Subject: Soft robotic rehabilitation glove, left hand

Hello,

We make supports and home therapy devices. Stroke clinics ask us for a soft robotic glove that opens and closes a weak left hand at home, with a small control box and a plain glove for the good right hand, so that this hand can lead the exercise. We expect to sell 30,000 sets a year. Works cost should stay under €35 a set.

It must fit a medium adult hand with a wrist 170 to 190 mm round. Each finger joint should bend at least 50° and straighten again, with 0.08 N m of help both ways. A limp hand should close within 4 seconds, a stiff one within 6. The closed hand should hold a cup of 0.25 kg. Nothing rigid may run across a joint.

Patients tire quickly, so no more than 250 g may hang on the hand. The whole set should stay under 650 g. The box must stay within 140 x 80 x 55 mm with its connectors plugged in, and reach a hand 0.9 m away. It runs on the 3.7 V rechargeable supply of our other devices, at no more than 4.5 W, for 1.5 hours a charge, and charges by USB-C. It stands beside drinks and gets knocked off tables: IP21, and a fall of 0.75 m.

Therapists want to set force and speed, and to leave out any finger. One key must stop everything. After a stop or a flat battery the hand must be let go at once.

Our sewing room and our assembly benches are in different halls. Each should finish and test its own half before the two meet.

Please send us a proposal.

Kind regards,
Head of product, home therapy

**Design reasoning**

The hand sets the hard numbers: 0.08 N m at every finger joint, both ways, with at most 250 g on the hand and nothing stiff across a joint. The cup asks for less. Shared over five digits it is 0.05 kg each, and on a straight finger, 96 mm from its first joint, that makes 0.49 N x 96 mm = 0.047 N m.

**Air or cords**

Cords along the fingers are the obvious rival. At 10 mm from a joint, 0.08 N m needs 8 N a digit, so five digits pull 40 N on the wrist. Each digit also needs a second cord to open it. Air needs one line to a digit: pressure closes it and vacuum opens it. I take air.

Pump, cell and valves weigh 62 + 48 + 2 x 16 + 5 = 147 g. With about 170 g of glove that would be 317 g on the hand, so they go in the box. Five tubes to the box would weigh five times the 30 g or so of one hose. One 7 mm hose therefore runs to a manifold on the wrist, which splits the air.

**Bending a finger from its back**

A bellows lies along the back of each digit, held at every 16 mm to a strip of faced neoprene. When it lengthens, the strip curls toward the palm. Each driven joint gets two groups of four folds, so 32 mm of strip serves one joint. Index, middle and ring finger have three such lengths, thumb and little finger two. Two more groups lie on the back of the hand.

The crests are 18 mm across and the roots 10 mm, with a wall of 0.4 mm. The mean diameter is 13.6 mm, the working area 145 mm², and at 70 kPa the thrust is 145 x 0.07 = 10.2 N. The bellows' axis lies 13 mm above the cloth's middle, and I take that to lie 9 mm above the joint, so the lever is 22 mm.

Every moving group is moulded with the 12° curl of a resting hand. With the joint at 60° a group stands at 30°, which is 0.314 rad further. Its folds are drawn out by 0.314 x 22 = 6.9 mm, and the cloth by 0.314 x 9 = 2.8 mm. The cloth pulls back with 2.2 N/mm, so 6.2 N. I estimate that the folds leave 7.5 N of the thrust. The joint gets 7.5 x 22 - 6.2 x 9 = 109 N mm, and I rate it at 0.095 N m. Crests of 14 mm would give 106 mm² and 7.4 N. With the same loss in the folds only about 0.05 N m is left, which is too little.

The cloth has to stretch. The back of a finger grows by 1.05 x 9 = 9.4 mm when a joint bends 60°, and a tape there would stop it. On the back of the hand the opposite holds, so a woven stay tape 15 mm wide lies under the first three mounts of each digit, and an elastic strap across the palm holds the actuators down.

For opening, the pump draws 55 kPa. I estimate a pull of 7.5 N at 13 mm, or 0.097 N m. The lands between fold groups are as narrow as the roots, so that vacuum doesn't dent them.

**Five actuators from two bellows**

The bellows are blow-moulded in soft PVC. I make one length for the back of the hand with the first joint, and one for each further joint. Two moulds then serve all five digits, with 5 and 8 pieces a set. The price is eight glued unions. The lengths meet in a union only 6 mm long, while each neck needs 4.8 mm of bond. End to end they don't fit, so one neck is 9 mm across, the other 13.2 mm, and they lie one round the other. A flat on each neck keeps the curl in line.

The two halls decide how the actuators meet the glove. The sewing room tacks small acetal feet to the flat cloth. The benches bond collar, bellows, unions and tip cap, test each actuator for leaks, clip on the saddles, and press every mount into its foot. Lugs on the mount catch 0.55 mm deep in windows of the foot. The windows run down through the foot's plate, so its mould needs no slide. Collar and tip cap take the end thrust high above the cloth, so their feet are 14 mm long instead of 6.

At 30,000 sets there are 690,000 saddles a year, so the rigid plastic parts are injection moulded: ABS for the shells, the mounts and whatever is bonded or welded, acetal for the springy feet, the hand valves and the hose coupling. Flat cloth is die-cut or laser-cut. Three strip shapes serve all digits.

**Leaving a finger out**

A solenoid valve for each digit would be convenient. Each takes about 0.4 W to stay shut, and pump, other valves and board already take 2.6 + 2 x 0.7 + 0.4 + 0.1 = 4.5 W, so even one is over the limit. Five more valves also hurt the cost. Each digit gets a small hand valve instead: an acetal plug in a silicone sleeve, with an 18 mm lever that turns 90° between stops. At shut, a 1.6 mm side port opens the finger's tube to the room. Without it, a digit shut under pressure would keep its air until the lever is turned back, even after a stop. At any angle of the lever the finger's tube is open to the manifold, to the room or to both. The valves' axes lie 18.8 mm or more apart, so that no lever hits the next. The wrist strap lies over the manifold and reaches over the valves of ring, middle and index finger, so it is unhooked to set those.

**The box**

One diaphragm pump does both jobs. One three-way valve sends its outlet to the glove or the room, and another connects its inlet to the room or the glove. That saves a second pump. A third valve is open without power and joins the hose to the room. The power key clears a latch that cuts pump and valves, whatever the controller does. A relief valve opens at 80 kPa, below the pump's 100 kPa.

The sleeved pump (30 mm), the valves (13 mm) and the cell (18.4 mm) lie in three rows along the box, which take 61.4 mm of its 70 mm width. The control board hangs under the lid, with three switches under one closed key panel. The lid's lip goes down outside a tongue on the tub, so that a spill runs off. Ribs stop pump and cell at both ends in a fall. Leads and sensor tube are long enough to be plugged in with the lid upright.

The mirror glove could carry a bend sensor in each finger. All digits share one air line, so the glove couldn't follow single fingers anyway. A single switch in its palm tells open from closed, and costs far less. It plugs in with an angled 5.5 x 2.1 mm barrel plug. A resistor protects the input against a wrong adapter.

The box is built first, then the hose and manifold with the hand valves. With all levers at shut, the benches put air on the line: a valve that lies the wrong way round blows off through its side port. The sewn glove with its actuators comes last, and the five finger tubes are pushed on. Four screws from below, under the stuck-on feet, open the box for service.

**Check against the brief**

The model doesn't yet have the changes that the first point requires before release: it still has the wider finger strips and pocket edges, and the thumb's actuator unturned.

- Bend of 50°: met by each driven joint when its digit closes alone, at 60° or more. Missed at the little finger's end joint, which has no length of bellows to itself. Missed with all five together: ring 43°, index 47°, middle 49° and thumb 38°, because the cloth of neighbouring digits touches. The thumb also meets the index with its tip, not its pulp. Before release the finger strips and the pockets' sewn edges must become narrower, though not the 20 mm inside a pocket that the finger needs, and the thumb's actuator must be turned; how far, and whether that gives 50° together, has to be worked out. Driving the little finger's end joint takes a shorter bellows with a mould of its own: do you want that?
- Help of 0.08 N m: 0.095 N m at each driven joint by estimate, both ways; to be tested. The little finger falls to about 0.06 N m at 75°, which is past the 50° you ask for; its end joint gets no help until it has a bellows.
- Closing: I estimate 2.7 s limp and 4.6 s against the rated torque; to be tested.
- Cup of 0.25 kg: 0.047 N m needed, 0.095 N m rated; grip to be tested.
- Nothing rigid across a joint: met, in that no rigid piece spans the bending length. A band 6 mm long does sit between the two fold groups of each joint; cloth and folds bend on both sides of it.
- Wrist of 170 to 190 mm: met, the cuff closes on 165 to 200 mm. Finger lengths are to be tried on wearers.
- Mass: about 170 g on the hand, and 490 g for the set plus 25 g for its charging lead, so 515 g, below the 250 g and 650 g allowed; all estimates, to be weighed.
- Box: 129 mm long over the hose plug with its barb, 46.6 mm high over the keys, and 78.6 mm wide with the mirror glove's plug in; met, as 140, 55 and 80 mm are allowed. A straight plug, with a grip that stands 28 mm out of its socket, would make the width about 95 mm. At most 28 - 15 = 13 mm is allowed, and the angled plug stands 11.8 mm out. Both sockets lie 3 mm behind the wall's face, so the plug has a neck of 3.8 mm that passes its window. The charging lead goes into the same wall: the set comes with one whose USB-C plug is angled too, has such a neck and stands at most 13 mm out. That lead isn't in the model yet.
- Reach: about 1.1 m of hose for a hand 0.9 m away; met.
- Power: 2.6 + 2 x 0.7 + 0.4 + 0.1 = 4.5 W with everything on; met at 3.7 V, with no margin. A full cell gives 4.2 V, and the valves alone then take 1.8 x (4.2 / 3.7)² = 2.3 W. The controller must hold the pump to 4.5 - 2.3 - 0.1 = 2.1 W by its PWM; whether the hand still closes in time has to be worked out.
- Running time: 3.7 x 2.6 / 4.5 = 2.1 h, for 1.5 h asked; met. USB-C charging: met. The model has an 18650 cell of 2.6 Ah: is that the supply of your other devices? If not, the cell's bay must change.
- IP21 and the fall: to be tested.
- Force and speed keys, a stop on the power key, and any finger left out: met. The right hand leads by open and close only.
- Letting go: every open digit vents without power, and a digit whose hand valve is shut vents through the valve's side port. How fast is to be tested, and so is the sealing of the side port while the lever is at open.
- Two halls: met but for the sewing room's test, provided that the strap is sewn to the cuff in the sewing room and only laid over at the end. Actuators are leak-tested before they reach the cloth. The sewing room's own test, of seams and tacked feet, has still to be laid down.
- €35: not costed yet, which must be done before release. Hand valves, one pump and a single switch in the mirror glove serve it.

design.py (build123d, millimetres) builds the pieces and their assembly, and ends with product, the parts list, where each made piece names the folder of its shop programs. Its other words: bodies: what moves as one, the first standing still; joins: how the copies of a body hold; joints: a tree, each at 0 in the pose drawn; stops: copies that meet at the end of a range; cables: drawn only; order: each copy with the way it comes from, and how far; show: about six seconds of the product at work; stands: false if it is held, hung or bolted down; mounted: what a wall, door or bench holds; beside: lies by the product; slings: cloth or cord fast to two bodies; yearly: how many are made in a year; spec: the ratings, loads, sizes and flows of such a product; drives: what moves each axis; tools: tool points with their payload. Part 1 of 3:

FILE: design.py
"""Soft robotic rehabilitation glove for the left hand, with its pump box and mirror glove."""
import math

from build123d import *


# ---------------------------------------------------------------- actuators
PITCH = 16                    # mount to mount, along the cloth
BAND = 6                      # length of a mount's smooth band
BAND_D = 17
FREE = PITCH - BAND           # cloth that bends between two mounts
REST = 12                     # every moving fold group has the same curl, that of a resting hand
CLOTH = 2                     # faced neoprene
LINING = 1                    # hook tape, stay tape, elastic, and the stretch cloth of pockets and pad
STAND = 12                    # bellows axis above the cloth
AXIS = STAND + CLOTH / 2      # the same, above the cloth's middle
CREST_D, ROOT_D, FOLDS = 18, 10, 4    # the lands under the saddles are as narrow as the roots, so that the vacuum can't dent them
FOLD_R, STRAIGHT_R = 0.5, 0.65    # crests and roots, to the middle of the wall; a straight crest has no wedge in it, and is rounder, to fill
BELLOWS_WALL = 0.4            # blow-moulded
REAR_NECK, FRONT_NECK, NECK_L = 13.2, 9, 4.8    # one lies round the other in a union
NECK_CONE = 118               # the cutter that opens the front neck leaves a lead-in
NECK_FLAT = 0.6               # clocks the curl to collar, union and tip cap
GLUE, NECK_GROOVE = 0.1, 1    # each neck goes over a spigot, with that play across, to the floor of a groove full of adhesive
SPIGOT_WALL, LEAD_IN = 1.2, 0.3
CLIP_GAP = 9                  # a saddle snaps over the bellows from above
FOOT_T, FOOT_H, FOOT_ARM = 1.2, 6.5, 1.4    # the feet are tacked to the flat cloth, and the finished actuator snaps into them
END_FOOT_L = 14               # keeps collar and tip cap from rocking
SOLE = FOOT_T - STAND         # where the two legs of a mount stand on its foot
LEG_T, LEG_PLAY, LEG_R = 2, 0.15, 0.4
CATCH_Z, LUG_OUT, LUG_H, LUG_RAMP = -7, 0.8, 2.6, 1.6    # a lug on each leg catches 0.55 deep in a window of the foot
WINDOW_POST, WINDOW_PLAY = 1.7, 0.1
CRADLE = (1.6, 5)             # a rib on a saddle's foot holds the land from below
NEEDLE_D, NEEDLE_X, END_ROWS = 1.2, (2.4, 5.2), (-3.2, 3.2)    # two tacks in a row, and two rows in an end foot
COLLAR_BACK, COLLAR_BARB = 3.5, 6
CAP_L, CAP_WALL = 4.5, 1.8
CAP_CORING = (12.6, 14.6)     # a groove that cores out the tip cap's thick band
TOE = (END_FOOT_L - BAND) / 2    # the tip cap's foot reaches forward, over the nail
STRIP_W, TIP_L, HEM_X = 28, 16, 12.5
LAP, JOGGLE_R = 7, 3          # seam allowance on both sides of a row of tacks; each strip steps down under the cloth behind it
ROOT_W, FLARE = 20, 16        # a strip is narrow under the panel, and has its full width so far ahead of the third mount
STAY_W = 15                   # woven tape under the back of the hand, sewn through by the first three feet
POCKET_W, POCKET_R, POCKET_DEPTH = 22, 9, 18
BRIM_STEP = 2                 # the last lap narrows, and a pocket's brim steps up beside it, to be sewn to both strips
POCKET_BACK = 37              # from the tip cap to the pocket's mouth: it takes the last joint and a half of the finger
LOOP_L, LOOP_H, LOOP_R = 12, 18, 1.5
DRAFT, SHUT_OFF = 1, 3
SQUARE = ((-1, -1), (1, -1), (1, 1), (-1, 1))
GATE_FLAT = 0.4               # sets a base's edge back, so that its gate's vestige clears the wall

# The third mount of each digit on the flat cloth (x, y, heading), the folds that carry it, and its joints; two fold groups lie
# on the back of the hand, and two over each joint. Laid straight, the pockets end 202 (middle), 198 (index), 194 (ring) and
# 164 (little) from the middle of the cuff, which lies to the left of the middle finger's line.
DIGITS = {
    "little": ((-78.5, 11, -32), "little", 2),
    "ring": ((-32.5, 28, -7), "ring", 3),
    "middle": ((-3.5, 31, 5.5), "back", 3),
    "index": ((21, 11.5, 18), "back", 3),
    "thumb": ((43.5, -62, 81), "thumb", 2),
}
FULL_BEND = {"little": 75, "ring": 60, "middle": 60, "index": 60, "thumb": 60}    # of each joint
LEAN = {"little": 40, "ring": 7, "middle": -9, "index": -6, "thumb": 15}         # the wearer's knuckles

# ---------------------------------------------------------------- cloth
HAND = Pos(43.5, 79, 167.5) * Rot(0, 0, -42.5) * Rot(34, 0, 0) * Rot(0, 25, 0)
WRIST = Pos(-30, 37, 165) * Rot(0, 0, -48) * Rot(1, 0, 0) * Rot(0, 14, 0)
# A fold: a point on its line, the way the cloth goes on, its angle and the radius of the cloth's middle; both are negative where it folds up.
RING_FOLD = (-18.5, 0, 172, 13, 8)
LITTLE_FOLD = (-45.5, 0, 178, 50, 8)
THUMB_FOLD = (51, 0, -43, 62, 14)
HAND_FOLDS = [[RING_FOLD, LITTLE_FOLD], [THUMB_FOLD]]
CARRIED = {"back": [], "ring": [RING_FOLD], "little": [RING_FOLD, LITTLE_FOLD], "thumb": [THUMB_FOLD]}
THUMB_SEAM = [(30, -22), (37, -35)]
THUMB_WEB = [(65, -38, 8), (67, -21, 1.5), (43, -26, 7), (33, -12, 20)]
WEB_HEM = [(64.5, -23.2), (47, -26.8), (43, -26), (40, -24), (33.3, -14.5), (31.7, -8), (32, 4)]
LITTLE_EDGE, THUMB_HEEL = [(-75, -30, 30), (-72, -55)], (3, -83, 6)
# The wrist seam on the back panel and on the cuff; it passes behind the collars' feet.
WRIST_SEAM = [(-67, -55), (-66.5, -43.5), (-65, -36), (-62.5, -30), (-59.5, -26), (-54.5, -23), (-46.5, -22.5), (-39.5, -18.5), (-32, -16.5), (-21, -18),
              (-13, -16), (-9, -16), (-5.5, -17.5), (-2.5, -20), (0, -24.5), (2, -34.5), (1.5, -54), (0.5, -62), (-2, -70.5)]
CUFF_SEAM = [(56, 28.5), (49, 34.5), (42.5, 39.5), (30.5, 54.5), (24, 62), (20, 65), (16, 66.5), (12, 66.5), (8.5, 65.5), (1, 61), (-10, 60), (-17, 57),
             (-23.5, 52.5), (-31.5, 53.5), (-37, 52), (-41.5, 49), (-46, 44.5), (-50.5, 38.5), (-56.5, 28.5)]
CUFF_LEFT, CUFF_RIGHT = -9, 7        # ends of its flat top
CUFF_R = 22                          # of the inner end's middle
FLAP_R = CUFF_R + (CLOTH + LINING) / 2
CUFF_REAR, CUFF_FRONT = -2, 34
CUFF_OPENING = [(-45, CUFF_REAR, 30), (-15, 2, 30), (8, 1, 20), (32, -11, 20), (55, -11, 20), (78, CUFF_REAR, 20)]
CUFF_HEM = [(-88, 0), (-45, 0), (-15, 4), (-3, 3.7), (8, 2.3), (32, -8.5), (43, -9), (55, -8.7), (76, -0.7)]    # overlocked round the opening
CUFF_LAP = 5
TONGUE_WRAP, TONGUE_FRONT = 90, 25   # the inner end goes on so many degrees, so that the hooks hold on wrists of 165 to 200
PALM_W, PALM_TAB = 16, 10            # elastic across the palm, behind the knuckles
PALM_Z = -(CLOTH + LINING) / 2 - LINING    # under the stay tapes
PALM = Rot(0, 0, -5) * Pos(0, -11, PALM_Z)
PALM_RIGHT, PALM_LEFT = (19, 13), (-71, 10)    # where it leaves the flat cloth, and its radius there
HOOK_W, HOOK_L = 20, 25
STRAP_LEFT_TURN, STRAP_RIGHT_TURN, STRAP_KNEE = (-27.3, 5), (37.5, 9), (31.5, -19.5, 8)    # x, (z,) radius
STRAP_WRAP = 38                      # degrees of the cuff that each end lies on
STRAP_REAR = [(-20, 17), (-17, 12.5, 2), (2, 11), (20, 7.5), (36, 3.5)]
STRAP_FRONT = [(41, 27), (30, 35), (14, 41), (-2, 44), (-14, 45.5, 3), (-17, 39.5), (-24.5, 36, 4), (-24.5, 27)]
STRAP_LEFT, STRAP_RIGHT = (16, 24), (3.5, 18)
PAD_OUTLINE = [(-18, 13, 4), (5, 11.5, 40), (38, 4, 4), (38, 28, 4), (15, 40, 40), (-16, 43, 4), (-22, 28.5, 4), (-18, 25, 4)]
PAD_SEAM = [(-12, 26.4), (9, 24.5), (33, 17.5)]
PAD_H, PAD_HEM, PAD_R, PAD_FURROW_R = 5, 3.5, 3.2, 5
STITCH_W, HEM_W, STITCH_PITCH, THREAD_D = 2.6, 0.4, 1.7, 0.5

# ---------------------------------------------------------------- air on the glove
HOSE_D, HOSE_BORE = 7, 4
BARB_D, BARB_BORE = 4.8, 2.3         # for 4 mm bore
BARB_RIDGE, BARB_TIP = 1.125, 0.8    # times the shank; the tip enters the tube's bore
MANIFOLD_W, MANIFOLD_L, MANIFOLD_H, MANIFOLD_R = 65, 26, 15, 11
MANIFOLD_EDGE, MANIFOLD_WALL, MANIFOLD_X = 3, 1.6, 2
PORT_Z = 7.5
FRONT_PORTS = {"little": -22.5, "ring": -7.5, "middle": 7.5, "index": 22.5}
HOSE_PORT, THUMB_PORT = -4.5, 4.5
CHAMBER_D, CHAMBER_BORE, CHAMBER_L = 8, 5, 54
CHAMBER_BARB = 7
DIRECTOR_D, DIRECTOR_H = 6, 0.3                  # a ridge of 90 degrees under each plug's flange, which melts in the ultrasonic weld
PORT_ROOT = CHAMBER_D / 2 + 0.5
COMB_Y, COMB_T, COMB_SEAT = 7.5, 1.3, 6.8        # ribs of base and cover clamp each tube on its barb, behind the ridge, and so place the chamber
COMB_L = {1: 54, -1: 19}                         # in front, behind
MANIFOLD_SCREWS = [(x, y) for x in (-15, 15) for y in (5.8, 20.2)]
NOTCH_DEPTH = 6
CUP_D, CUP_H = 7.2, 3.6
VALVE_D, VALVE_TOP, VALVE_BOTTOM = 8.4, 3.8, -4.1
VALVE_BARB = 5.2
PLUG_D, PLUG_END, PLUG_BORE, LIP_D = 4.4, -2.4, 2.2, 3.9    # the plug runs dry, so that its lever takes about 3 N to turn
SEAL_D, SEAL_BORE, SEAL_L = 5.8, 4.1, 4              # silicone sleeve that the plug squeezes by 18%
SEAL_RIB_W, SEAL_RIB_H = 1, 0.4                      # a rib keeps its ports in line with the barbs, and lets it in only one way round
SIDE_PORT = 1.6                                      # opens the finger's tube to the room when the lever is at shut
KEEPER_D, KEEPER_CORD = 2.5, 1.5                     # O-ring that keeps the plug in
KEEPER_Z = VALVE_BOTTOM - KEEPER_CORD / 2 + 0.2
KEEPER_GROOVE = (KEEPER_Z - KEEPER_CORD / 2, KEEPER_Z + KEEPER_CORD / 2)
LEVER_L, LEVER_W, LEVER_Z, LEVER_TOP = 18, 3.6, 4.5, 7.3
VALVE_TURN, TOOTH, NOTCH_Z = 90, 30, {0: 2.3, 180: 3}    # one tooth is longer, so that the lever goes in only one way round
# Place, heading, pitch and roll of each hand valve on the wrist; they are staggered to more than a lever's length, so that each turns whatever the next does.
VALVES = {
    "little": ((-29.3, 37.3, 0.2), 47, -31, 0),
    "ring": ((-5, 38, 7.5), -2, 1, 0),
    "middle": ((12.3, 46, 7.4), -14, 3, 0),
    "index": ((29, 38.2, 3.5), -23, -19, 0),
    "thumb": ((35, -1, -9), 8, -22, 12),
}
THUMB_LOOP = [(7.5, -11, 7), (12.5, -25, 5.5), (22, -33, 3), (33, -30, 1)]
HOSE_FALL = [(-45, 33.5, 172), (-67, 32, 177), (-101, 36, 181), (-154, 43, 163), (-207, 50, 90), (-204, 38, 26)]
HOSE_COIL = [(-166, 9), (-137, -13), (-101, -33), (-57, -50), (-18, -58.5), (13, -58.5), (50, -51), (83, -35), (114, -9),
             (137, 24), (149, 53), (155, 90), (149, 133), (130, 169), (101, 191), (71, 196), (34, 181), (10, 149)]
HOSE_RISE = [(3.5, 115, 11.5), (4.2, 92, 22.5)]

# ---------------------------------------------------------------- pump box
BOX_W, BOX_L, BOX_H, BOX_R = 70, 110, 46, 14
BOX_DRAFT, BOX_WALL, BOX_EDGE = 1.5, 2.4, 2.5
FEET_H = 1.5
FLOOR = FEET_H + BOX_WALL
FILM, LID = 0.3, 2
SEAM_Z, LIP = 41.5, 1.1                                      # the lid's lip goes down outside a tongue on the tub, so that a spill runs off
LID_TOP = BOX_H - FILM
LID_UNDER = LID_TOP - LID
PLAY = 0.2
KEY_D, KEY_PITCH, KEY_FIRST, KEY_TRAVEL = 14, 18, -35, 0.25
EMBOSS, EMBOSS_SLOPE = 0.6, 50                               # the keys are pillows in the unbroken key panel
KEY_HOLE, KEY_GAP = 10, 0.1                                  # in the lid under a pillow, and between pillow and plunger
KEYS = {name: KEY_FIRST + k * KEY_PITCH for k, name in enumerate(("power key", "force key", "speed key"))}
POSTS = [(x, y) for x in (-23, 23) for y in (-44, 44)]
POST_D, POST_BORE, POST_TOP = 9.2, 6.2, 30
BOSS_D, PILOT, CLEAR = 6.2, 2.3, 3.2                         # for 2.9 screws
SMALL_BOSS_D, SMALL_PILOT, SMALL_CLEAR = 4.8, 1.7, 2.5       # for 2.2 screws
RIB = 1.5
WINDOW_DEPTH = BOX_WALL + 0.8
VENTS = [(x, -30) for x in range(-25, -6, 4)]
VENT_W, VENT_L = 1.8, 14
PUMP_X, PUMP_Z = -16.6, 19.4                                 # 370 diaphragm pump
HEAD_D, MOTOR_D, PUMP_Y = 27, 24.4, (-18, 5, 36)
PUMP_STOPS, STOP_TOP = (-23, -11), 14                        # ribs before its head and behind its motor
SLEEVE_D, SLEEVE_Y = 30, (8, 34)
NIPPLE_OFF, NIPPLE_L = 7.5, 5.5
TUBE_D, TUBE_BORE = 6, 3                                     # thick-walled, so that the bends stay open under vacuum
NIPPLE_D, NIPPLE_BORE = 3.5, 1.6
SENSOR_TUBE_D, SENSOR_TUBE_BORE, SENSOR_BARB_D = 4.5, 2.5, 3
LINE_X = 5.3                                                 # valves, tees and socket
SOLENOID_W, SOLENOID_H, SOLENOID_Y = 13, 15, (-35, -28, -8)
SOLENOID_PORT_Y = -31.5
FILL_Z, LINE_Z = FLOOR + SOLENOID_H / 2, FLOOR + 1.5 * SOLENOID_H
TEES = [(8.5, 0), (27.5, 15)]                                # place along the line, tilt of the branch
TEE_ROOT = 3
TUBE_BEND = 7.8                                              # wide enough not to kink
FILL_RUN, SENSOR_RUN = (15, -18, 24.5), (29.5, -7.5, 27)     # a point on each of two long tubes
FILL_LOOP_Z = 25.2                                           # the fill tube's loop is as wide as the front wall lets it be
SENSOR_SWING, SENSOR_STRAIGHT = (23, 27.5, 29.5), 26         # the sensor's tube swings wide, for length
CELL_X, CELL_Z, CELL_D, CELL_L = 21.8, 13.6, 18.4, 68        # protected 18650
CELL_STOP_TOP = 17                                           # its end plates are braced to the posts
RETAINER_Y, RETAINER_Z, RETAINER = (12, 33), 12, 2
RETAINER_SCREWS = [(5.5, 17), (5.5, 28.5)]
ARM_Y = (-13, -7.6)
DECK = FLOOR + 2 * SOLENOID_H
CELL_PAD = 2                                                 # foam, squeezed by a third
CELL_DECK = CELL_Z + CELL_D / 2 + 1.35
SOCKET_D, SOCKET_BORE, SOCKET_Y = 10, 7, (42.5, 46.5, 59)
BAYONET_Y, BAYONET_D, BAYONET_TURN = 55.9, 1.9, 35           # two pins lock the hose plug
NIB_X, NIB_H = 1.4, 0.5                                      # they click past a nib
MOUTH_R = 3.85                                               # lets the O-ring past their slots
SOCKET_SCREW, LUG_T = (13.9, 45.2), 2
SOCKET_ROOM = 44
PILOT_DEPTH = 8.5
SOCKET_WELL = ((*SOCKET_SCREW, FEET_H), (0, 0, 1), 3.6, 13.5)   # cores out the tall boss
BRANCH_Y = 45.2                                              # the socket's barbs to the vent valve and, below, the relief valve
RELIEF_Z, RELIEF_L = 9.6, 5.2
VENT_VALVE_X, VENT_VALVE = -9, (16, 10, 9)
PLUG_GRIP, PLUG_BARB = 7, 8
GROOVE_Y, GROOVE_W, GROOVE_D = 50, 2.1, 4.6                  # O-ring 4.5 x 1.5
BOARD_W, BOARD_Y, BOARD_T, BOARD_R = 62, (-40, 39.5), 1.6, 2
SWITCH_H, SWITCH_BODY = 7.3, 3.4                             # 6 x 6 x 7.3 tactile switch
BOARD_TOP = LID_TOP + EMBOSS - KEY_GAP - SWITCH_H
BOARD_UNDER = BOARD_TOP - BOARD_T
BOARD_SCREWS = [(-12, -27), (-26, 28), (27, -9.5), (27.5, 17)]
BOARD_REST, REST_D = (-22.5, -39), 2                         # backs the board behind the valve connector
MOUTH_X = 31.8                                               # sockets in the right wall
USB_Y, USB_H, JACK_Y, JACK_AXIS = 28, 3.2, -22, 6.5          # USB-C, and 5.5 x 2.1 barrel jack
JACK_LEGS = [(13.7, 0, 90), (7.7, 0, 90), (10.7, 4.7, 0)]    # behind its mouth, aside, turn
SENSOR_AT, SENSOR_PORT, SENSOR_AXIS = (18.5, 8), 2, 3
PH, ZH = (2, 4.5, 6, 8), (1.5, 3.5, 4.5, 5.6)                # JST: pitch, depth, height of the header, and with its plug
# Place, series and ways of each connector; no two are alike, so that no plug fits another's header
HEADERS = {"valves": ((-22.5, -36), PH, 4), "pump": ((-2, 36), PH, 2), "vent": ((12.5, 36), ZH, 2), "battery": ((26, -35), PH, 3)}
LAMPS = [(x, 17) for x in range(-12, 13, 6)]                 # LEDs for level and charge, which shine through the smoked key panel
LAMP_WELL, LAMP_D, LAMP_GAP = 5, 2.8, 1.5                    # a well keeps the light of each apart
USB_WINDOW = (13.2, 7.4, 1)                                  # passes the largest USB-C plug, 12.35 x 6.5

# ---------------------------------------------------------------- mirror glove
MIRROR = Pos(244, 212, 0) * Rot(0, 0, -2)
KNIT = 1.5
MIRROR_WRIST = 14                                            # where the cuff is sewn on
MIRROR_PALM = [(-24, -20, 17), (24, -20, 17), (42, 55, 60), (40, 100, 12), (-6, 112, 60), (-42, 106, 12), (-44, 50, 60)]
MIRROR_HUMP = [(-21, -20, 18), (21, -20, 18), (36, 55, 60), (33, 100, 20), (-38, 100, 20), (-38, 50, 60)]
MIRROR_H, MIRROR_SLOPE, HUMP_EDGE = 38, 12, 17               # the back of the hand: height at y = 0, and its fall toward the fingers
MIRROR_FINGERS = [((-32, 42), (-72, 92)), ((-33, 98), (-42, 163)), ((-11, 100), (-11, 174)), ((10, 98), (19, 163)), ((28, 82), (48, 140))]
FINGER_W, FINGER_H, MIRROR_EDGE, CROTCH_R = 20, 18, 9, 1.5
RIB_CUFF_R, RIB_CUFF_FLAT, RIB_CUFF_L, RIB_CUFF_T = 15.5, 26, 36, 6
LEAD_D = 3
MIRROR_SWITCH, MIRROR_BUTTON = (0, 75), 14                   # the fingers press it through a hole in the palm
LEAD_EXIT = (-22, MIRROR_WRIST + 2)                          # between palm and cuff
LEAD = [(217, 204), (214, 179), (241, 175), (266, 178), (298, 192), (292, 216), (250, 219), (214, 220), (202, 229), (188, 233), (157, 254), (139, 268),
        (112, 259), (111, 228), (121, 191), (132, 176), (144, 193), (150, 255), (160, 278), (175, 270), (191, 233)]
DC_GRIP_R, DC_NECK_Y, DC_REACH = 4, 19, 7.8                  # an angled plug: it stands 7.8 + 4 out of its socket, and its neck passes the window
DC_PLUG = Pos(211, 168, DC_GRIP_R) * Rot(0, 0, 191)


# ================================================================ helpers
def slope(degrees):
    return math.tan(math.radians(degrees))


def outline(points, on=Plane.XY):
    """A face through (x, y) points; a third number rounds that corner."""
    face = Face(Wire.make_polygon([p[:2] for p in points]))
    for x, y, *radius in points:
        if radius:
            face = face.fillet_2d(radius[0], [face.vertices().sort_by_distance((x, y, 0))[0]])
    return on * face


def lathe(at, along):
    """The plane of a turned section: x runs along the axis, y is the radius."""
    along = Vector(along).normalized()
    return Plane(at, x_dir=along, z_dir=along.cross(Vector(0, 0, 1) if abs(along.Z) < 0.9 else Vector(1, 0, 0)))


def barb(at, along, d, length, back=1):
    """Section of a hose barb, rooted a little behind its shoulder."""
    r = d / 2
    return outline([(-back, 0), (-back, r), (length - 2.6, r), (length - 2.4, r * BARB_RIDGE), (length, r * BARB_TIP), (length, 0)], lathe(at, along))


def bore(at, along, d, depth, draft=0.5):
    """Section of a cored hole, d at its mouth."""
    return outline([(0, 0), (0, d / 2), (depth, d / 2 - depth * slope(draft)), (depth, 0)], lathe(at, along))


def below(z):
    """A sketch plane at that height that looks down; its y is the product's -y."""
    return Plane((0, 0, z), x_dir=(1, 0, 0), z_dir=(0, 0, -1))


def fold_frame(fold):
    """Origin where the cloth starts to bend, x across the fold."""
    x, y, toward, angle, radius = fold
    return Pos(x, y) * Rot(0, 0, toward) * Pos(-math.radians(angle) * radius / 2, 0)


def carry(folds):
    """Where the flat cloth beyond these folds comes to lie."""
    move = Pos()
    for fold in folds:
        angle, radius = fold[3:]
        move *= fold_frame(fold) * Pos(0, 0, -radius) * Rot(0, angle, 0) * Pos(-math.radians(angle) * radius, 0, radius) * fold_frame(fold).inverse()
    return move


def between(face, start, end):
    return (face & Face(Wire.make_polygon([(start, -500), (end, -500), (end, 500), (start, 500)]))) or Sketch()


def rolled(face, length, radius, thickness):
    """The flat face from x = 0 to length, rolled down about y, or up if the radius is negative."""
    if radius < 0:
        return [s.mirror(Plane.XY) for s in rolled(face, length, -radius, thickness)]
    half = length / radius / 2

    def seen(point, height):
        return Vector(height * math.tan(point.X / radius - half), point.Y, height)

    def rim(height):
        return Wire([Edge.make_line(seen(e @ 0, height), seen(e @ 1, height))
                     if e.geom_type == GeomType.LINE and min(abs((e % 0).X), abs((e % 0).Y)) < 1e-6
                     else Edge.make_spline([seen(e @ (k / 6), height) for k in range(7)], parameters=list(range(7)))
                     for e in face.outer_wire().order_edges()])

    cutter = Solid.make_loft([rim((radius - thickness) * math.cos(half)), rim(radius + thickness)], ruled=True)
    drum = Plane((0, -300, 0), x_dir=(0, 0, -1), z_dir=(0, 1, 0))
    shell = Solid.make_cylinder(radius + thickness / 2, 600, drum) - Solid.make_cylinder(radius - thickness / 2, 600, drum)
    return [Pos(0, 0, -radius) * Rot(0, math.degrees(half), 0) * s for s in (shell & cutter).solids()]


def draped(flat, chains, thickness):
    """The panels and rolls of a flat blank that is folded along each chain of folds; z = 0 is its middle."""
    panels, rolls, middle = [], [], flat
    for chain in chains:
        rest = None
        for k, fold in enumerate(chain):
            frame, (angle, radius) = fold_frame(fold), fold[3:]
            width, steps = math.radians(angle) * radius, math.ceil(abs(angle) / 60)
            local = frame.inverse() * (rest if k else middle)
            if k:
                panels += [carry(chain[:k]) * frame * f for f in between(local, -500, 0).faces()]
            else:
                middle = frame * between(local, -500, 0)
            for n in range(steps):
                turn = Pos(0, 0, -radius) * Rot(0, angle * n / steps, 0) * Pos(0, 0, radius)
                for f in between(Pos(-width * n / steps, 0) * local, 0, width / steps).faces():
                    rolls += [carry(chain[:k]) * frame * turn * s for s in rolled(f, width / steps, radius, thickness)]
            rest = frame * between(local, width, 500)
        panels += [carry(chain) * f for f in rest.faces()]
    return [Solid.extrude(f.translate(-f.normal_at() * thickness / 2), f.normal_at() * thickness) for f in (*middle.faces(), *panels)] + rolls


def on_cloth(x, y, chains):
    """The place of a point of the flat blank once it is folded."""
    for chain in chains:
        for k, fold in reversed(list(enumerate(chain))):
            (across, along, _), (angle, radius) = (fold_frame(fold).inverse() * Pos(x, y)).position, fold[3:]
            if across > 0:
                part = min(math.degrees(across / radius), angle, key=abs)
                roll = Pos(0, along, -radius) * Rot(0, part, 0) * Pos(across - math.radians(part) * radius, 0, radius)
                return carry(chain[:k]) * fold_frame(fold) * roll * Rot(0, 0, -fold[2])
    return Pos(x, y)


def zigzag(seam, chains, height, width):
    """The sections of a zigzag thread along a seam of the flat cloth."""
    line = Wire.make_polygon(seam, close=False)
    count = round(line.length / STITCH_PITCH)
    sections = []
    for k in range(count + 1):
        at, way = line @ (k / count), line % (k / count)
        at += Vector(-way.Y, way.X) * (width / 2 if k % 2 else -width / 2)
        frame = on_cloth(at.X, at.Y, chains) * Pos(0, 0, height) * Rot(0, 0, math.degrees(math.atan2(way.Y, way.X)))
        sections.append(frame * outline([(-THREAD_D, 0), (THREAD_D, 0), (0, THREAD_D)], Plane.YZ))
    return sections


# ================================================================ actuators
def bent(angle, part=1):
    """From a mount to that part of the way through the next fold group, on the bellows axis."""
    if not angle:
        return Pos(0, BAND / 2 + FREE * part)
    radius = FREE / math.radians(angle) + AXIS
    return Pos(0, BAND / 2, -radius) * Rot(-angle * part, 0, 0) * Pos(0, 0, radius)


def span(angle):
    """From one mount to the next."""
    return bent(angle) * Pos(0, BAND / 2)


def mounts(digit):
    """The collar, saddles and tip cap of a digit."""
    (x, y, heading), lies_on, joints = DIGITS[digit]
    frames = [HAND * carry(CARRIED[lies_on]) * Pos(x, y, AXIS) * Rot(0, 0, -heading) * Pos(0, -2 * PITCH)]
    for angle in (0, 0, *[REST] * 2 * joints):
        frames.append(frames[-1] * span(angle))
    return frames


def flank(low, radius, inset):
    """Section of half a fold, from a root of that diameter at x = 0 up to a crest of that radius."""
    half, skin = FREE / FOLDS / 2, BELLOWS_WALL / 2 - inset
    root, crest = Vector(0, (low - BELLOWS_WALL) / 2 + FOLD_R), Vector(half, (CREST_D - BELLOWS_WALL) / 2 - radius)
    steep = math.degrees(math.atan2(crest.Y - root.Y, half) + math.asin((FOLD_R + radius) / (crest - root).length))
    with BuildSketch() as section:
        with BuildLine():
            foot, top = CenterArc(root, FOLD_R - skin, -90, steep), CenterArc(crest, radius + skin, 90, steep)
            Line(foot @ 1, top @ 1)
            Polyline(top @ 0, (half, 0), (0, 0), foot @ 0)
        make_face()
    return section.face()


def keyed(d, y, side=1):
    """Section of a neck, spigot or groove with its flat, on a plane that looks along that side of y."""
    with BuildSketch(Plane((0, y, 0), x_dir=(1, 0, 0), z_dir=(0, side, 0))) as section:
        Circle(d / 2)
        split(bisect_by=Plane.YZ.offset(d / 2 - NECK_FLAT), keep=Keep.BOTTOM)
    return section.sketch


def neck(d, inset, past=0):
    """From y = 0 to its mouth, or so much further; its flat runs out in a ramp."""
    r, end = d / 2 - inset, NECK_L + past
    with BuildPart() as tube:
        Cylinder(r, end, rotation=(-90, 0, 0), align=(Align.CENTER, Align.CENTER, Align.MIN))
        extrude(outline([(r + 0.1, 0), (r - NECK_FLAT, 2 * NECK_FLAT), (r - NECK_FLAT, end), (r + 0.1, end)]), r, both=True, mode=Mode.SUBTRACT)
    return tube.part


def bellows_body(bends, inset):
    """The solid inside the skin of a length of bellows, or so much further in; its curl lies in the crests."""
    rise = {(d, r): Rot(0, 0, 90) * Solid.revolve(flank(d, r, inset), 360, Axis.X) for d in (ROOT_D, REAR_NECK, FRONT_NECK) for r in (FOLD_R, STRAIGHT_R)}
    crest, step = Plane.XZ * Face(Wire.make_circle(CREST_D / 2 - inset)), FREE / FOLDS / 2
    at = Pos(0, BAND / 2)
    roots = [REAR_NECK, *[ROOT_D] * (FOLDS * len(bends) - 1), FRONT_NECK]
    rings = [at * Rot(180, 0, 0) * neck(REAR_NECK, inset)]
    for n, (before, after) in enumerate(zip(roots, roots[1:])):
        angle = bends[n // FOLDS] / FOLDS
        radius = FOLD_R if angle else STRAIGHT_R
        if n and not n % FOLDS:
            at *= Pos(0, BAND)
            rings.append(at * Solid.make_cylinder(ROOT_D / 2 - inset, BAND, Plane.XZ))
        rings.append(at * rise[before, radius])
        at *= Pos(0, step)
        if angle:
            rings.append(at * Solid.revolve(crest, angle, Axis((0, 0, -AXIS), (-1, 0, 0))))
        at *= Pos(0, 0, -AXIS) * Rot(-angle, 0, 0) * Pos(0, step, AXIS)
        rings.append(at * Rot(180, 0, 0) * rise[after, radius])
    with BuildPart() as body:
        add([*rings, at * neck(FRONT_NECK, inset)])
    return body.part


KNUCKLE_BENDS, FINGER_BENDS = (0, 0, REST, REST), (REST, REST)


def front_mouth(bends):
    return math.prod(map(span, bends), start=Pos()) * Pos(0, NECK_L - BAND / 2)


def make_bellows(bends):
    """A digit has one length of bellows for each joint, joined in series inside its bands"""
    mouth, depth = front_mouth(bends), FRONT_NECK / 2 / slope(NECK_CONE / 2)
    with BuildPart() as bellows:
        add(bellows_body(bends, 0))
        add(bellows_body(bends, BELLOWS_WALL), mode=Mode.SUBTRACT)
        add(mouth * Solid.make_cone(FRONT_NECK, 0, 2 * depth, Plane.XZ.offset(-depth - 0.01)), mode=Mode.SUBTRACT)
    return bellows.part


def mount_section():
    """Band and legs of a mount, across the bellows."""
    with BuildSketch(Plane.XZ) as section:
        Circle(BAND_D / 2)
        with GridLocations(BAND_D - LEG_T, 0, 2, 1):
            Rectangle(LEG_T, -SOLE, align=(Align.CENTER, Align.MAX))
        fillet(section.vertices().filter_by_position(Axis.Y, SOLE + 1, -1), 1)
        fillet(section.vertices().group_by(Axis.Y)[0], LEG_R)
    return section.sketch


def lugs(foot_l, middle=0):
    """The two lugs that fill the windows of a foot of that length, each with a ramp below."""
    half, r = foot_l / 2 - WINDOW_POST - WINDOW_PLAY, BAND_D / 2
    section = [(r - LEG_T / 2, CATCH_Z), (r + LUG_OUT, CATCH_Z), (r + LUG_OUT, CATCH_Z - LUG_H + LUG_RAMP), (r, CATCH_Z - LUG_H), (r - LEG_T / 2, CATCH_Z - LUG_H)]
    with BuildPart() as pair:
        for way, length in ((1, half + middle), (-1, half - middle)):
            extrude(outline(section, Plane.XZ), length, dir=(0, way, 0), taper=DRAFT / 2)
        mirror(about=Plane.YZ)
    return pair.part


def rails(side, reach, top):
    """The legs go on along the end foot to that side, and slope from that height down to the lugs' top."""
    root = side * BAND / 2
    with BuildPart() as pair:
        with BuildSketch(Plane((0, root, (SOLE + top) / 2), x_dir=(1, 0, 0), z_dir=(0, side, 0))):
            with GridLocations(BAND_D - LEG_T, 0, 2, 1):
                RectangleRounded(LEG_T, top - SOLE, LEG_R)
        extrude(amount=reach - BAND / 2, taper=DRAFT / 2)
        if top > CATCH_Z:
            extrude(outline([(root, top), (side * reach, CATCH_Z), (side * reach, top)], Plane.YZ), BAND_D, both=True, mode=Mode.SUBTRACT)
    return pair.part


def neck_groove(neck_d, side):
    """The groove that takes a neck from that side, round a spigot with a lead-in."""
    mouth, spigot = side * BAND / 2, neck_d - 2 * BELLOWS_WALL - GLUE
    with BuildPart() as groove:
        extrude(keyed(spigot + 2 * NECK_GROOVE + 0.2, mouth, -side), NECK_L, taper=DRAFT)
        loft([keyed(d, mouth - side * depth, -side) for d, depth in ((spigot - 2 * LEAD_IN, 0), (spigot - 0.05, 2 * LEAD_IN), (spigot + 0.05, NECK_L))], ruled=True, mode=Mode.SUBTRACT)
    return groove.part


def spigot_hollow(neck_d, side, depth):
    with BuildPart() as hollow:
        extrude(keyed(neck_d - 2 * (BELLOWS_WALL + SPIGOT_WALL) - GLUE, side * BAND / 2, -side), depth, taper=DRAFT)
    return hollow.part


def make_saddle():
    """A clip round a land of the bellows, and no part of its air wall."""
    catch = -math.sqrt(ROOT_D ** 2 - CLIP_GAP ** 2) / 2
    mouth = [(side * x, z) for side in (1, -1) for x, z in [(CLIP_GAP / 2, catch), (BAND_D / 2 - LEG_T, CATCH_Z), (BAND_D / 2 - LEG_T, SOLE)][::side]]
    with BuildPart() as saddle:
        with BuildSketch(Plane.XZ) as section:
            Circle(BAND_D / 2)
            Rectangle(BAND_D, -SOLE, align=(Align.CENTER, Align.MAX))
            Circle(ROOT_D / 2, mode=Mode.SUBTRACT)
            add(outline(mouth), mode=Mode.SUBTRACT)
            fillet(section.vertices().group_by(Axis.Y)[0], LEG_R)
        extrude(amount=BAND / 2, both=True)
        add(lugs(BAND))
    return saddle.part


def make_union():
    """A band that joins two lengths of bellows: each neck is bonded in a groove of its own."""
    with BuildPart() as union:
        extrude(mount_section(), BAND / 2, both=True)
        add(lugs(BAND))
        add([neck_groove(REAR_NECK, 1), neck_groove(FRONT_NECK, -1), spigot_hollow(FRONT_NECK, -1, BAND)], mode=Mode.SUBTRACT)
    return union.part


def make_collar():
    back = -COLLAR_BACK
    with BuildPart() as collar:
        extrude(mount_section(), BAND / 2, both=True)
        add([rails(-1, END_FOOT_L / 2, CATCH_Z / 2), rails(1, END_FOOT_L / 2, CATCH_Z), lugs(END_FOOT_L)])
        revolve(outline([(-BAND / 2, 0), (-BAND / 2, BAND_D / 2 - 0.2), (back, BAND_D / 2 - 0.7), (back, 0)], lathe((0, 0, 0), (0, 1, 0))), Axis.Y)
        revolve(barb((0, back, 0), (0, -1, 0), BARB_D, COLLAR_BARB), Axis.Y)
        add([neck_groove(REAR_NECK, 1), spigot_hollow(REAR_NECK, 1, NECK_L)], mode=Mode.SUBTRACT)
        revolve(bore((0, 0, 0), (0, -1, 0), BARB_BORE + 0.1, COLLAR_BACK + COLLAR_BARB), Axis.Y, mode=Mode.SUBTRACT)
    return collar.part


def make_tip_cap():
    r = BAND_D / 2
    with BuildPart() as cap:
        extrude(mount_section(), BAND / 2, both=True)
        add([rails(1, TOE + END_FOOT_L / 2, CATCH_Z / 4), lugs(END_FOOT_L, TOE)])
        revolve(outline([(BAND / 2, 0), (BAND / 2, r - 0.1), (CAP_L, r - 0.4, 1.3), (CAP_L, 0)], lathe((0, 0, 0), (0, 1, 0))), Axis.Y)
        add([neck_groove(FRONT_NECK, -1), spigot_hollow(FRONT_NECK, -1, BAND / 2 + CAP_L - CAP_WALL)], mode=Mode.SUBTRACT)
        extrude(keyed(CAP_CORING[1], -BAND / 2) - keyed(CAP_CORING[0], -BAND / 2), NECK_L, taper=DRAFT / 2, mode=Mode.SUBTRACT)
    return cap.part


def foot_windows(length):
    """They go down through the plate, so that the mould needs no slide."""
    with BuildPart() as windows:
        with BuildSketch(below(CATCH_Z + WINDOW_PLAY)):
            with Locations((BAND_D / 2 + WINDOW_PLAY, 0)):
                Rectangle(2 * FOOT_ARM, length - 2 * WINDOW_POST, align=(Align.MIN, Align.CENTER))
        extrude(amount=STAND + CATCH_Z + WINDOW_PLAY, taper=-SHUT_OFF)
        mirror(about=Plane.YZ)
    return windows.part


def make_clip_foot(length, rows=(0,), cradle=False):
    """A plate with needle holes, and two arms that spring out over a mount's lugs."""
    inner, top = BAND_D / 2 + LEG_PLAY, FOOT_H - STAND
    outer, lean = inner + FOOT_ARM, FOOT_H * slope(DRAFT)
    half = [(outer + lean, -STAND), (outer, top, 0.4), (inner + lean + LEAD_IN, top), (inner + lean, top - 2 * LEAD_IN), (inner, SOLE, LEG_R)]
    with BuildPart() as foot:
        extrude(outline([*half, *[(-x, *rest) for x, *rest in reversed(half)]], Plane.XZ), length / 2, both=True)
        with BuildSketch(Plane.XY.offset(-STAND)):
            Rectangle(2 * PITCH, length)
        extrude(amount=FOOT_H, taper=DRAFT / 2, mode=Mode.INTERSECT)
        add(foot_windows(length), mode=Mode.SUBTRACT)
        if cradle:
            with BuildSketch(Plane.XY.offset(SOLE)):
                RectangleRounded(*CRADLE, 0.5)
            extrude(amount=-SOLE - ROOT_D / 2 - PLAY, taper=DRAFT)
        with Locations(*[(side * x, y, SOLE) for side in (1, -1) for x in NEEDLE_X for y in rows]):
            Hole(NEEDLE_D / 2, FOOT_T)
    return foot.part


def make_saddle_foot():
    return make_clip_foot(BAND, cradle=True)


def make_union_foot():
    return make_clip_foot(BAND)


def make_end_foot():
    return make_clip_foot(END_FOOT_L, END_ROWS)


# ================================================================ cloth
DROP = {"root": CLOTH + LINING, "middle": CLOTH, "tip": CLOTH}    # of a strip's rear end, under the cloth that it laps


def strip_folds(kind):
    """A strip rises from its lap in two short folds, then curls; and where its last mount stands."""
    curl, turn = FREE / math.radians(REST), math.radians(REST)
    run = BAND / 2 + (curl - JOGGLE_R) * math.sin(turn) - LAP
    rise = DROP[kind] - curl + (curl - JOGGLE_R) * math.cos(turn) - JOGGLE_R
    ramp = math.sqrt(run ** 2 + rise ** 2 - 4 * JOGGLE_R ** 2)
    up = math.degrees(math.atan2(rise, run) + math.atan2(2 * JOGGLE_R, ramp))
    folds, along = [], LAP
    for angle, radius, straight in ((-up, -JOGGLE_R, ramp), (up + REST, JOGGLE_R, BAND), (REST, curl, BAND / 2)):
        width = math.radians(angle) * radius
        folds.append((0, along + width / 2, 90, angle, radius))
        along += width + straight
    return [folds], along


def strip_blank(kind):
    """The cloth over one joint."""
    folds, last = strip_folds(kind)
    half = [(ROOT_W / 2, -LAP), (ROOT_W / 2, LAP - 1), (STRIP_W / 2, FLARE)] if kind == "root" else [(STRIP_W / 2, -LAP)]
    half.append((STRIP_W / 2, last + LAP))
    if kind == "tip":
        half = [(ROOT_W / 2, -LAP), (ROOT_W / 2, BRIM_STEP), (STRIP_W / 2, LAP - 1), (STRIP_W / 2, last + TIP_L, STRIP_W / 2 - 1)]
    return [*half, *[(-x, *rest) for x, *rest in reversed(half)]], folds


def loop_blank():
    """An elastic band round the finger: its bottom lies on z = 0, and its ends turn out, to be sewn beside the foot."""
    radius, flat = POCKET_R - LINING / 2, POCKET_W / 2 - POCKET_R
    arc, corner = math.pi / 2 * radius, math.pi / 2 * LOOP_R
    side = flat + arc + LOOP_H - LINING - radius - LOOP_R
    half = side + corner + STRIP_W / 2 - flat - radius - LOOP_R
    folds = [[(way * (flat + arc / 2), 0, 90 - 90 * way, 90, radius), (way * (side + corner / 2), 0, 90 - 90 * way, -90, -LOOP_R)] for way in (1, -1)]
    return [(x * half, y * LOOP_L / 2) for x, y in SQUARE], folds


def stay_blank():
    """From the collar's heel to the end of the panel, y = 0 under the third mount. It doesn't stretch, and bridges the knuckle seam."""
    return [(x * STAY_W / 2, LAP if y > 0 else -2 * PITCH - END_FOOT_L / 2, 4) for x, y in SQUARE], []


def beside(digit, across, ahead=LAP):
    """A point of the flat cloth, so far to the right and ahead of a digit's third mount."""
    x, y, heading = DIGITS[digit][0]
    at = (Pos(x, y) * Rot(0, 0, -heading) * Pos(across, ahead)).position
    return at.X, at.Y


EDGE, ROOT_EDGE = STRIP_W / 2 + 0.5, ROOT_W / 2 + 1
SEAM_AT = (END_ROWS[1] + PITCH) / 2 - 2 * PITCH    # the knuckle seam passes midway between the tacks of collar and first saddle
KNUCKLE_SEAM = [beside("little", -EDGE, SEAM_AT), beside("little", 8, SEAM_AT), beside("ring", -8, SEAM_AT), beside("ring", 7, SEAM_AT), beside("middle", -7, SEAM_AT),
                beside("middle", 7, SEAM_AT), beside("index", -7, SEAM_AT), beside("index", 8, SEAM_AT), *THUMB_SEAM, beside("thumb", -ROOT_EDGE)]


def root_notch(digit):
    """The panel's edge round the place where a strip comes out from under it, from right to left."""
    return [beside(digit, EDGE, FLARE), beside(digit, ROOT_EDGE), beside(digit, -ROOT_EDGE), beside(digit, -EDGE, FLARE)]


def knuckle_blank():
    """The orange panel over the knuckles, with a web between each two digits."""
    webs = [*root_notch("index"), beside("index", -EDGE, 30), *root_notch("middle"), *root_notch("ring"), *root_notch("little")]
    return [*KNUCKLE_SEAM, beside("thumb", -EDGE, FLARE), *THUMB_WEB, beside("index", EDGE, -3), *webs], HAND_FOLDS


def back_blank():
    """The black loop cloth on the back of the hand."""
    return [*reversed(KNUCKLE_SEAM), *LITTLE_EDGE, *WRIST_SEAM, THUMB_HEEL, beside("thumb", EDGE)], HAND_FOLDS


def cuff_blank():
    flat, tongue_r = CUFF_RIGHT - CUFF_LEFT, FLAP_R - CLOTH - LINING
    under, tongue = CUFF_RIGHT + math.pi * CUFF_R + flat, math.radians(TONGUE_WRAP) * tongue_r
    right, left = under + tongue + CUFF_LAP, CUFF_LEFT - math.pi * FLAP_R - flat - CUFF_LAP
    edge = [(left, CUFF_REAR, 4), *CUFF_OPENING, (right, CUFF_REAR, 4), (right, TONGUE_FRONT, 4), (under + 15, TONGUE_FRONT, 20), (under, CUFF_FRONT, 20),
            *CUFF_SEAM, (-62, CUFF_SEAM[-1][1]), (-72, CUFF_FRONT), (left, CUFF_FRONT, 4)]
    return edge, [[(CUFF_RIGHT + math.pi * CUFF_R / 2, 0, 0, 180, CUFF_R), (under + tongue / 2, 0, 0, TONGUE_WRAP, tongue_r)],
                  [(CUFF_LEFT - math.pi * FLAP_R / 2, 0, 180, 180, FLAP_R)]]


def cuff_hook_blank():
    return [(x * HOOK_W / 2, y * HOOK_L / 2, 3) for x, y in SQUARE], []


STRAP_Z = MANIFOLD_H + CLOTH / 2
STRAP_WRAP_R = CUFF_R + CLOTH + LINING


def wrapped(turns, side, in_all=None):
    """The folds of a band that comes flat along the top, goes round circles (x, z, radius) in turn and ends on the last; and where its end lies on the flat blank."""
    folds, along, so_far = [], turns[0][0], 0
    for (x, z, radius), onward in zip(turns, [*turns[1:], None]):
        angle, straight = in_all - so_far if in_all else STRAP_WRAP, 0
        if onward:
            across, down, step = side * (x - onward[0]), z - onward[1], onward[2] - radius
            straight = math.sqrt(across ** 2 + down ** 2 - step ** 2)
            angle = math.degrees(math.atan2(across, down) + math.atan2(straight, step)) - so_far
        width = math.radians(angle) * radius
        folds.append((along + side * width / 2, 0, 90 - 90 * side, angle, radius))
        along, so_far = along + side * (width + straight), so_far + angle
    return folds, along


def strap_blank():
    """The strap is sewn to the cuff's left side, lies over manifold and valves, and hooks on under the right."""
    left_turn, right_turn = [(x, STRAP_Z - radius, radius) for x, radius in (STRAP_LEFT_TURN, STRAP_RIGHT_TURN)]
    left, left_end = wrapped([left_turn, (CUFF_LEFT, -FLAP_R - CLOTH / 2, FLAP_R + CLOTH)], -1)
    right, right_end = wrapped([right_turn, STRAP_KNEE, (CUFF_RIGHT, -CUFF_R - CLOTH / 2, STRAP_WRAP_R)], 1)
    edge = [(left_end, STRAP_LEFT[0]), *STRAP_REAR, (right_end, STRAP_RIGHT[0], 4), (right_end, STRAP_RIGHT[1], 4), (right_turn[0] + 22, STRAP_RIGHT[1]),
            *STRAP_FRONT, (left_turn[0] - 9, STRAP_LEFT[1]), (left_end, STRAP_LEFT[1])]
    return edge, [right, left]


def strap_hook_blank():
    radius, angle = STRAP_WRAP_R - (CLOTH + LINING) / 2, STRAP_WRAP - 1
    length, (y0, y1) = math.radians(angle) * radius, STRAP_RIGHT
    return [(-10, y0 + 1), (length, y0 + 1, 3), (length, y1 - 1, 3), (-10, y1 - 1)], [[(length / 2, 0, 0, angle, radius)]]


def strap_hook_place():
    meets = sum(fold[3] for fold in strap_blank()[1][0][:-1])
    return Pos(CUFF_RIGHT, 0, -CUFF_R - CLOTH / 2) * Rot(0, meets, 0) * Pos(0, 0, CUFF_R + (CLOTH + LINING) / 2)


def palm_strap_blank():
    """Sewn under the stay tapes of index and little finger; it holds the actuators down on the knuckles."""
    (right, right_r), (left, left_r) = PALM_RIGHT, PALM_LEFT
    centre = (PALM.inverse() * on_cloth(left, (PALM * Pos(left, 0)).position.Y, HAND_FOLDS) * Pos(0, 0, PALM_Z - left_r)).position
    folds, end = wrapped([(right, -right_r, right_r), (centre.X, centre.Z, left_r)], 1, 360 - RING_FOLD[3] - LITTLE_FOLD[3])
    return [(end + PALM_TAB if x > 0 else right - PALM_TAB, y * PALM_W / 2) for x, y in SQUARE], [folds]


def make_cloth(blank, thickness):
    """A cut blank, lying as it does in the glove."""
    flat, folds = blank
    with BuildPart() as cloth:
        add(draped(outline(flat), folds, thickness))
    return cloth.part


def make_strip(kind):
    return make_cloth(strip_blank(kind), CLOTH)


def make_loop():
    return make_cloth(loop_blank(), LINING)


def make_stay():
    return make_cloth(stay_blank(), LINING)


def make_palm_strap():
    return make_cloth(palm_strap_blank(), LINING)


def make_knuckle_panel():
    return make_cloth(knuckle_blank(), CLOTH)


def make_back_panel():
    return make_cloth(back_blank(), CLOTH)

def make_cuff():
    return make_cloth(cuff_blank(), CLOTH)


def make_cuff_hook():
    return make_cloth(cuff_hook_blank(), LINING)


def make_strap():
    return make_cloth(strap_blank(), CLOTH)


def make_strap_hook():
    return make_cloth(strap_hook_blank(), LINING)


def finger(inset):
    """The end of a finger, curled as its strip is; the strip's underside at the tip cap is z = 0."""
    half, nose = POCKET_W / 2 - inset, TIP_L - STRIP_W / 2
    with BuildPart() as tip:
        with BuildSketch(Plane.XY.offset(BAND)):
            with Locations((0, nose)):
                Circle(half)
                Rectangle(2 * half, nose + PITCH, align=(Align.CENTER, Align.MAX))
        extrude(amount=inset - POCKET_DEPTH - BAND)
        fillet(tip.edges().group_by(Axis.Z)[0].sort_by(Axis.Y)[1:], POCKET_R - inset)
        split(bisect_by=Plane.XZ, keep=Keep.BOTTOM)
        revolve(tip.faces().sort_by(Axis.Y)[0], Axis((0, 0, -PITCH / math.radians(REST)), (1, 0, 0)), 4 * REST)
    return tip.part


def over_tip_strip(depth):
    """Side view of the room above the underside of the tip strip and of the strip behind it, or above a face so much lower."""
    chains, last = strip_folds("tip")
    home, under = (on_cloth(0, last, chains) * Pos(0, 0, -CLOTH / 2)).inverse(), CLOTH / 2 + depth

    def seen(along, ahead=0, up=0):
        at = (home * on_cloth(0, along, chains) * Pos(0, ahead, up - under)).position
        return at.Y, at.Z

    bends = [(*seen(y - math.radians(angle) * radius / 2, (radius - under) * slope(angle / 2)), abs(radius - under)) for _, y, _, angle, radius in chains[0]]
    curl = chains[0][-1][4] - under
    knee = -BAND / 2 - curl * slope(REST / 2)
    start, end = seen(knee - PITCH, 0, CLOTH - PITCH * slope(REST)), seen(last + 2 * TIP_L)
    return outline([start, (*seen(knee, 0, CLOTH), curl), seen(-BRIM_STEP, 0, CLOTH), seen(BRIM_STEP), *bends, end, (end[0], PITCH), (start[0], PITCH)], Plane.YZ)


def pocket_plan(inset):
    half, radius = STRIP_W / 2 - inset, STRIP_W / 2 - 1 - inset
    return outline([(-half, -POCKET_BACK), (half, -POCKET_BACK), (half, TIP_L - inset, radius), (-half, TIP_L - inset, radius)])


def make_finger_pocket():
    """Its brim is sewn to the strip's edge, outside the feet."""
    with BuildPart() as pocket:
        add(finger(0))
        extrude(over_tip_strip(LINING), STRIP_W, both=True)
        extrude(over_tip_strip(0), STRIP_W, both=True, mode=Mode.SUBTRACT)
        add(finger(LINING), mode=Mode.SUBTRACT)
        extrude(pocket_plan(0), 2 * POCKET_DEPTH, both=True, mode=Mode.INTERSECT)
    return pocket.part


def cushion(corners, height, edge, inset, past):
    """A flat pad with a round upper edge; or the same so much smaller, reaching past its foot."""
    with BuildPart() as pad:
        with BuildSketch(Plane.XY.offset(-past)):
            add(outline(corners))
            if inset:
                offset(amount=-inset)
        extrude(amount=height - inset + past)
        fillet(pad.edges().group_by(Axis.Z)[-1], edge - inset)
    return pad.part


def pad_rolls(inset, past=0):
    """The two padded rolls of the strap, and the hem between them."""
    start, middle, end = [Vector(x, y, PAD_HEM + PAD_FURROW_R) for x, y in PAD_SEAM]
    furrow = Wire.make_polygon([start + (start - middle), middle, end + (end - middle)], close=False)
    furrow = furrow.fillet_2d(100, furrow.vertices().sort_by(Axis.X)[1:2])
    with BuildPart() as rolls:
        add(cushion(PAD_OUTLINE, PAD_H, PAD_R, inset, past))
        with BuildSketch(Plane(furrow @ 0, z_dir=furrow % 0)):
            Circle(PAD_FURROW_R + inset)
        sweep(path=furrow, mode=Mode.SUBTRACT)
    return rolls.part


def make_strap_pad():
    with BuildPart() as pad:
        add(pad_rolls(0))
        add(pad_rolls(LINING, 1), mode=Mode.SUBTRACT)
    return pad.part


def make_seam(line, chains, height, width=STITCH_W):
    with BuildPart() as thread:
        loft(zigzag(line, chains, height, width), ruled=True)
    return thread.part


def make_hem(kind):
    """The row of stitches along one edge of a strip; that of a tip strip goes all round, and holds the pocket."""
    chains, last = strip_folds(kind)
    line = [(0, FLARE if kind == "root" else LAP + 0.5), (0, last + LAP - 0.5)]
    if kind == "tip":
        turn = [Vector(HEM_X, 0).rotate(Axis.Z, angle) + (0, last + TIP_L - STRIP_W / 2) for angle in range(0, 181, 15)]
        line = [(HEM_X, LAP + 0.5), *turn, (-HEM_X, LAP + 0.5)]
    return make_seam(line, chains, CLOTH / 2 - THREAD_D / 2, HEM_W)


# ================================================================ air on the glove
def make_valve_body():
    r = VALVE_D / 2
    with BuildPart() as body:
        revolve(outline([(VALVE_BOTTOM, 0), (VALVE_BOTTOM, r - 0.1), (0, r), (VALVE_TOP, r - 0.1), (VALVE_TOP, 0)], lathe((0, 0, 0), (0, 0, 1))), Axis.Z)
        for side in (1, -1):
            revolve(barb((0, side * r, 0), (0, side, 0), BARB_D, VALVE_BARB), Axis.Y)
        for turn, floor in NOTCH_Z.items():              # the lever's teeth run in these for a quarter turn
            notch = outline([(2, floor), (r + 1, floor), (r + 1, VALVE_TOP), (2, VALVE_TOP)], Plane.XZ)
            revolve(Rot(0, 0, turn - (VALVE_TURN + TOOTH) / 2) * notch, Axis.Z, VALVE_TURN + TOOTH, mode=Mode.SUBTRACT)
        seat = [(VALVE_TOP, 0), (VALVE_TOP, SEAL_D / 2 + 0.05), (SEAL_L / 2, SEAL_D / 2), (PLUG_END - 0.2, SEAL_D / 2 - 0.04), (PLUG_END - 0.2, LIP_D / 2), (VALVE_BOTTOM, LIP_D / 2), (VALVE_BOTTOM, 0)]
        revolve(outline(seat, lathe((0, 0, 0), (0, 0, 1))), Axis.Z, mode=Mode.SUBTRACT)
        with BuildSketch(Plane.XY.offset(VALVE_TOP)):
            Rectangle(SEAL_D / 2 + SEAL_RIB_H + 0.1, SEAL_RIB_W + 0.2, align=(Align.MIN, Align.CENTER))
        extrude(amount=-VALVE_TOP - SEAL_L / 2, taper=0.5, mode=Mode.SUBTRACT)
        for side in (1, -1):
            revolve(bore((0, side * (r + VALVE_BARB), 0), (0, -side, 0), PLUG_BORE + 0.2, r + VALVE_BARB), Axis.Y, mode=Mode.SUBTRACT)
        revolve(bore((-r - 1, 0, 0), (1, 0, 0), SIDE_PORT + 0.1, r + 1), Axis.X, mode=Mode.SUBTRACT)
    return body.part


def make_valve_seal():
    with BuildPart() as seal:
        with BuildSketch():
            Circle(SEAL_D / 2 + 0.02)
            Rectangle(SEAL_D / 2 + SEAL_RIB_H, SEAL_RIB_W, align=(Align.MIN, Align.CENTER))
            Circle(SEAL_BORE / 2, mode=Mode.SUBTRACT)
        extrude(amount=SEAL_L / 2, both=True)
        Cylinder(PLUG_BORE / 2, VALVE_D, rotation=(90, 0, 0), mode=Mode.SUBTRACT)
        Cylinder(SIDE_PORT / 2, VALVE_D, rotation=(0, -90, 0), align=(Align.CENTER, Align.CENTER, Align.MIN), mode=Mode.SUBTRACT)
    return seal.part


def make_valve_lever():
    r, hub, neck, (low, high) = VALVE_D / 2, VALVE_TOP + 0.1, LIP_D / 2 - 0.1, KEEPER_GROOVE
    with BuildPart() as lever:
        stem = [(LEVER_TOP, 0), (LEVER_TOP, r - 0.1, 0.4), (LEVER_Z, r), (hub, r), (hub, PLUG_D / 2 + 0.03), (PLUG_END + 0.4, PLUG_D / 2 - 0.03),
                (PLUG_END - 0.1, neck), (high, neck), (high, KEEPER_D / 2 + 0.05), (low, KEEPER_D / 2 + 0.05), (low, neck), (low - 0.5, neck), (low - 1, neck - 0.4), (low - 1, 0)]
        revolve(outline(stem, lathe((0, 0, 0), (0, 0, 1))), Axis.Z)
        with BuildSketch(Plane.XY.offset(LEVER_Z)):
            SlotOverall(LEVER_L, LEVER_W, rotation=90)
        extrude(amount=LEVER_TOP - LEVER_Z - 0.4, taper=3)
        for turn, floor in NOTCH_Z.items():
            tooth = outline([(2, floor + 0.1), (r - 0.05, floor + 0.1), (r - 0.05, hub + 0.3), (2, hub + 0.3)], Plane.XZ)
            revolve(Rot(0, 0, turn - (VALVE_TURN + TOOTH) / 2) * tooth, Axis.Z, TOOTH)
        cup = [(LEVER_TOP, 0), (LEVER_TOP, 3), (LEVER_Z + 0.9, 2.9), (LEVER_Z + 0.5, 1.1), (2.4, 1.05), (2.4, 0)]
        revolve(outline(cup, lathe((0, 0, 0), (0, 0, 1))), Axis.Z, mode=Mode.SUBTRACT)
        revolve(bore((0, 3, 0), (0, -1, 0), PLUG_BORE + 0.1, 6), Axis.Y, mode=Mode.SUBTRACT)
        revolve(bore((3, 0, 0), (-1, 0, 0), SIDE_PORT, 3), Axis.X, mode=Mode.SUBTRACT)    # meets the finger's barb at shut
    return lever.part


def manifold_plan(inset, z=0):
    with BuildSketch(Plane.XY.offset(z)) as plan:
        with Locations((0, MANIFOLD_L / 2)):
            RectangleRounded(MANIFOLD_W - 2 * inset, MANIFOLD_L - 2 * inset, MANIFOLD_R - inset)
    return plan.sketch


PORTS = [*[(x, 1) for x in FRONT_PORTS.values()], (HOSE_PORT, -1), (THUMB_PORT, -1)]


def comb(side, root, tip):
    """A rib from one height to another, with a half-round seat for each tube of that side."""
    y = MANIFOLD_L / 2 + side * COMB_Y
    with BuildPart() as rib:
        with BuildSketch(Plane((0, y, root), x_dir=(1, 0, 0), z_dir=(0, 0, tip - root))):
            Rectangle(COMB_L[side], COMB_T)
        extrude(amount=abs(tip - root), taper=DRAFT / 2)
        with Locations(*[(x, y, PORT_Z) for x, at in PORTS if at == side]):
            Cylinder(COMB_SEAT / 2, 2 * COMB_T, rotation=(90, 0, 0), mode=Mode.SUBTRACT)
    return rib.part


def tube_way(x, side):
    """The notch in the cover's rim that goes down over a tube."""
    r = (HOSE_D + PLAY) / 2
    foot = r + PORT_Z * slope(SHUT_OFF)
    with BuildSketch(Plane((x, MANIFOLD_L / 2 + side * (MANIFOLD_L / 2 + 0.5), PORT_Z), x_dir=(side, 0, 0), z_dir=(0, -side, 0))) as notch:
        with BuildLine():
            ThreePointArc((-r, 0), (0, r), (r, 0))
            Polyline((r, 0), (foot, -PORT_Z), (-foot, -PORT_Z), (-r, 0))
        make_face()
    return notch.sketch
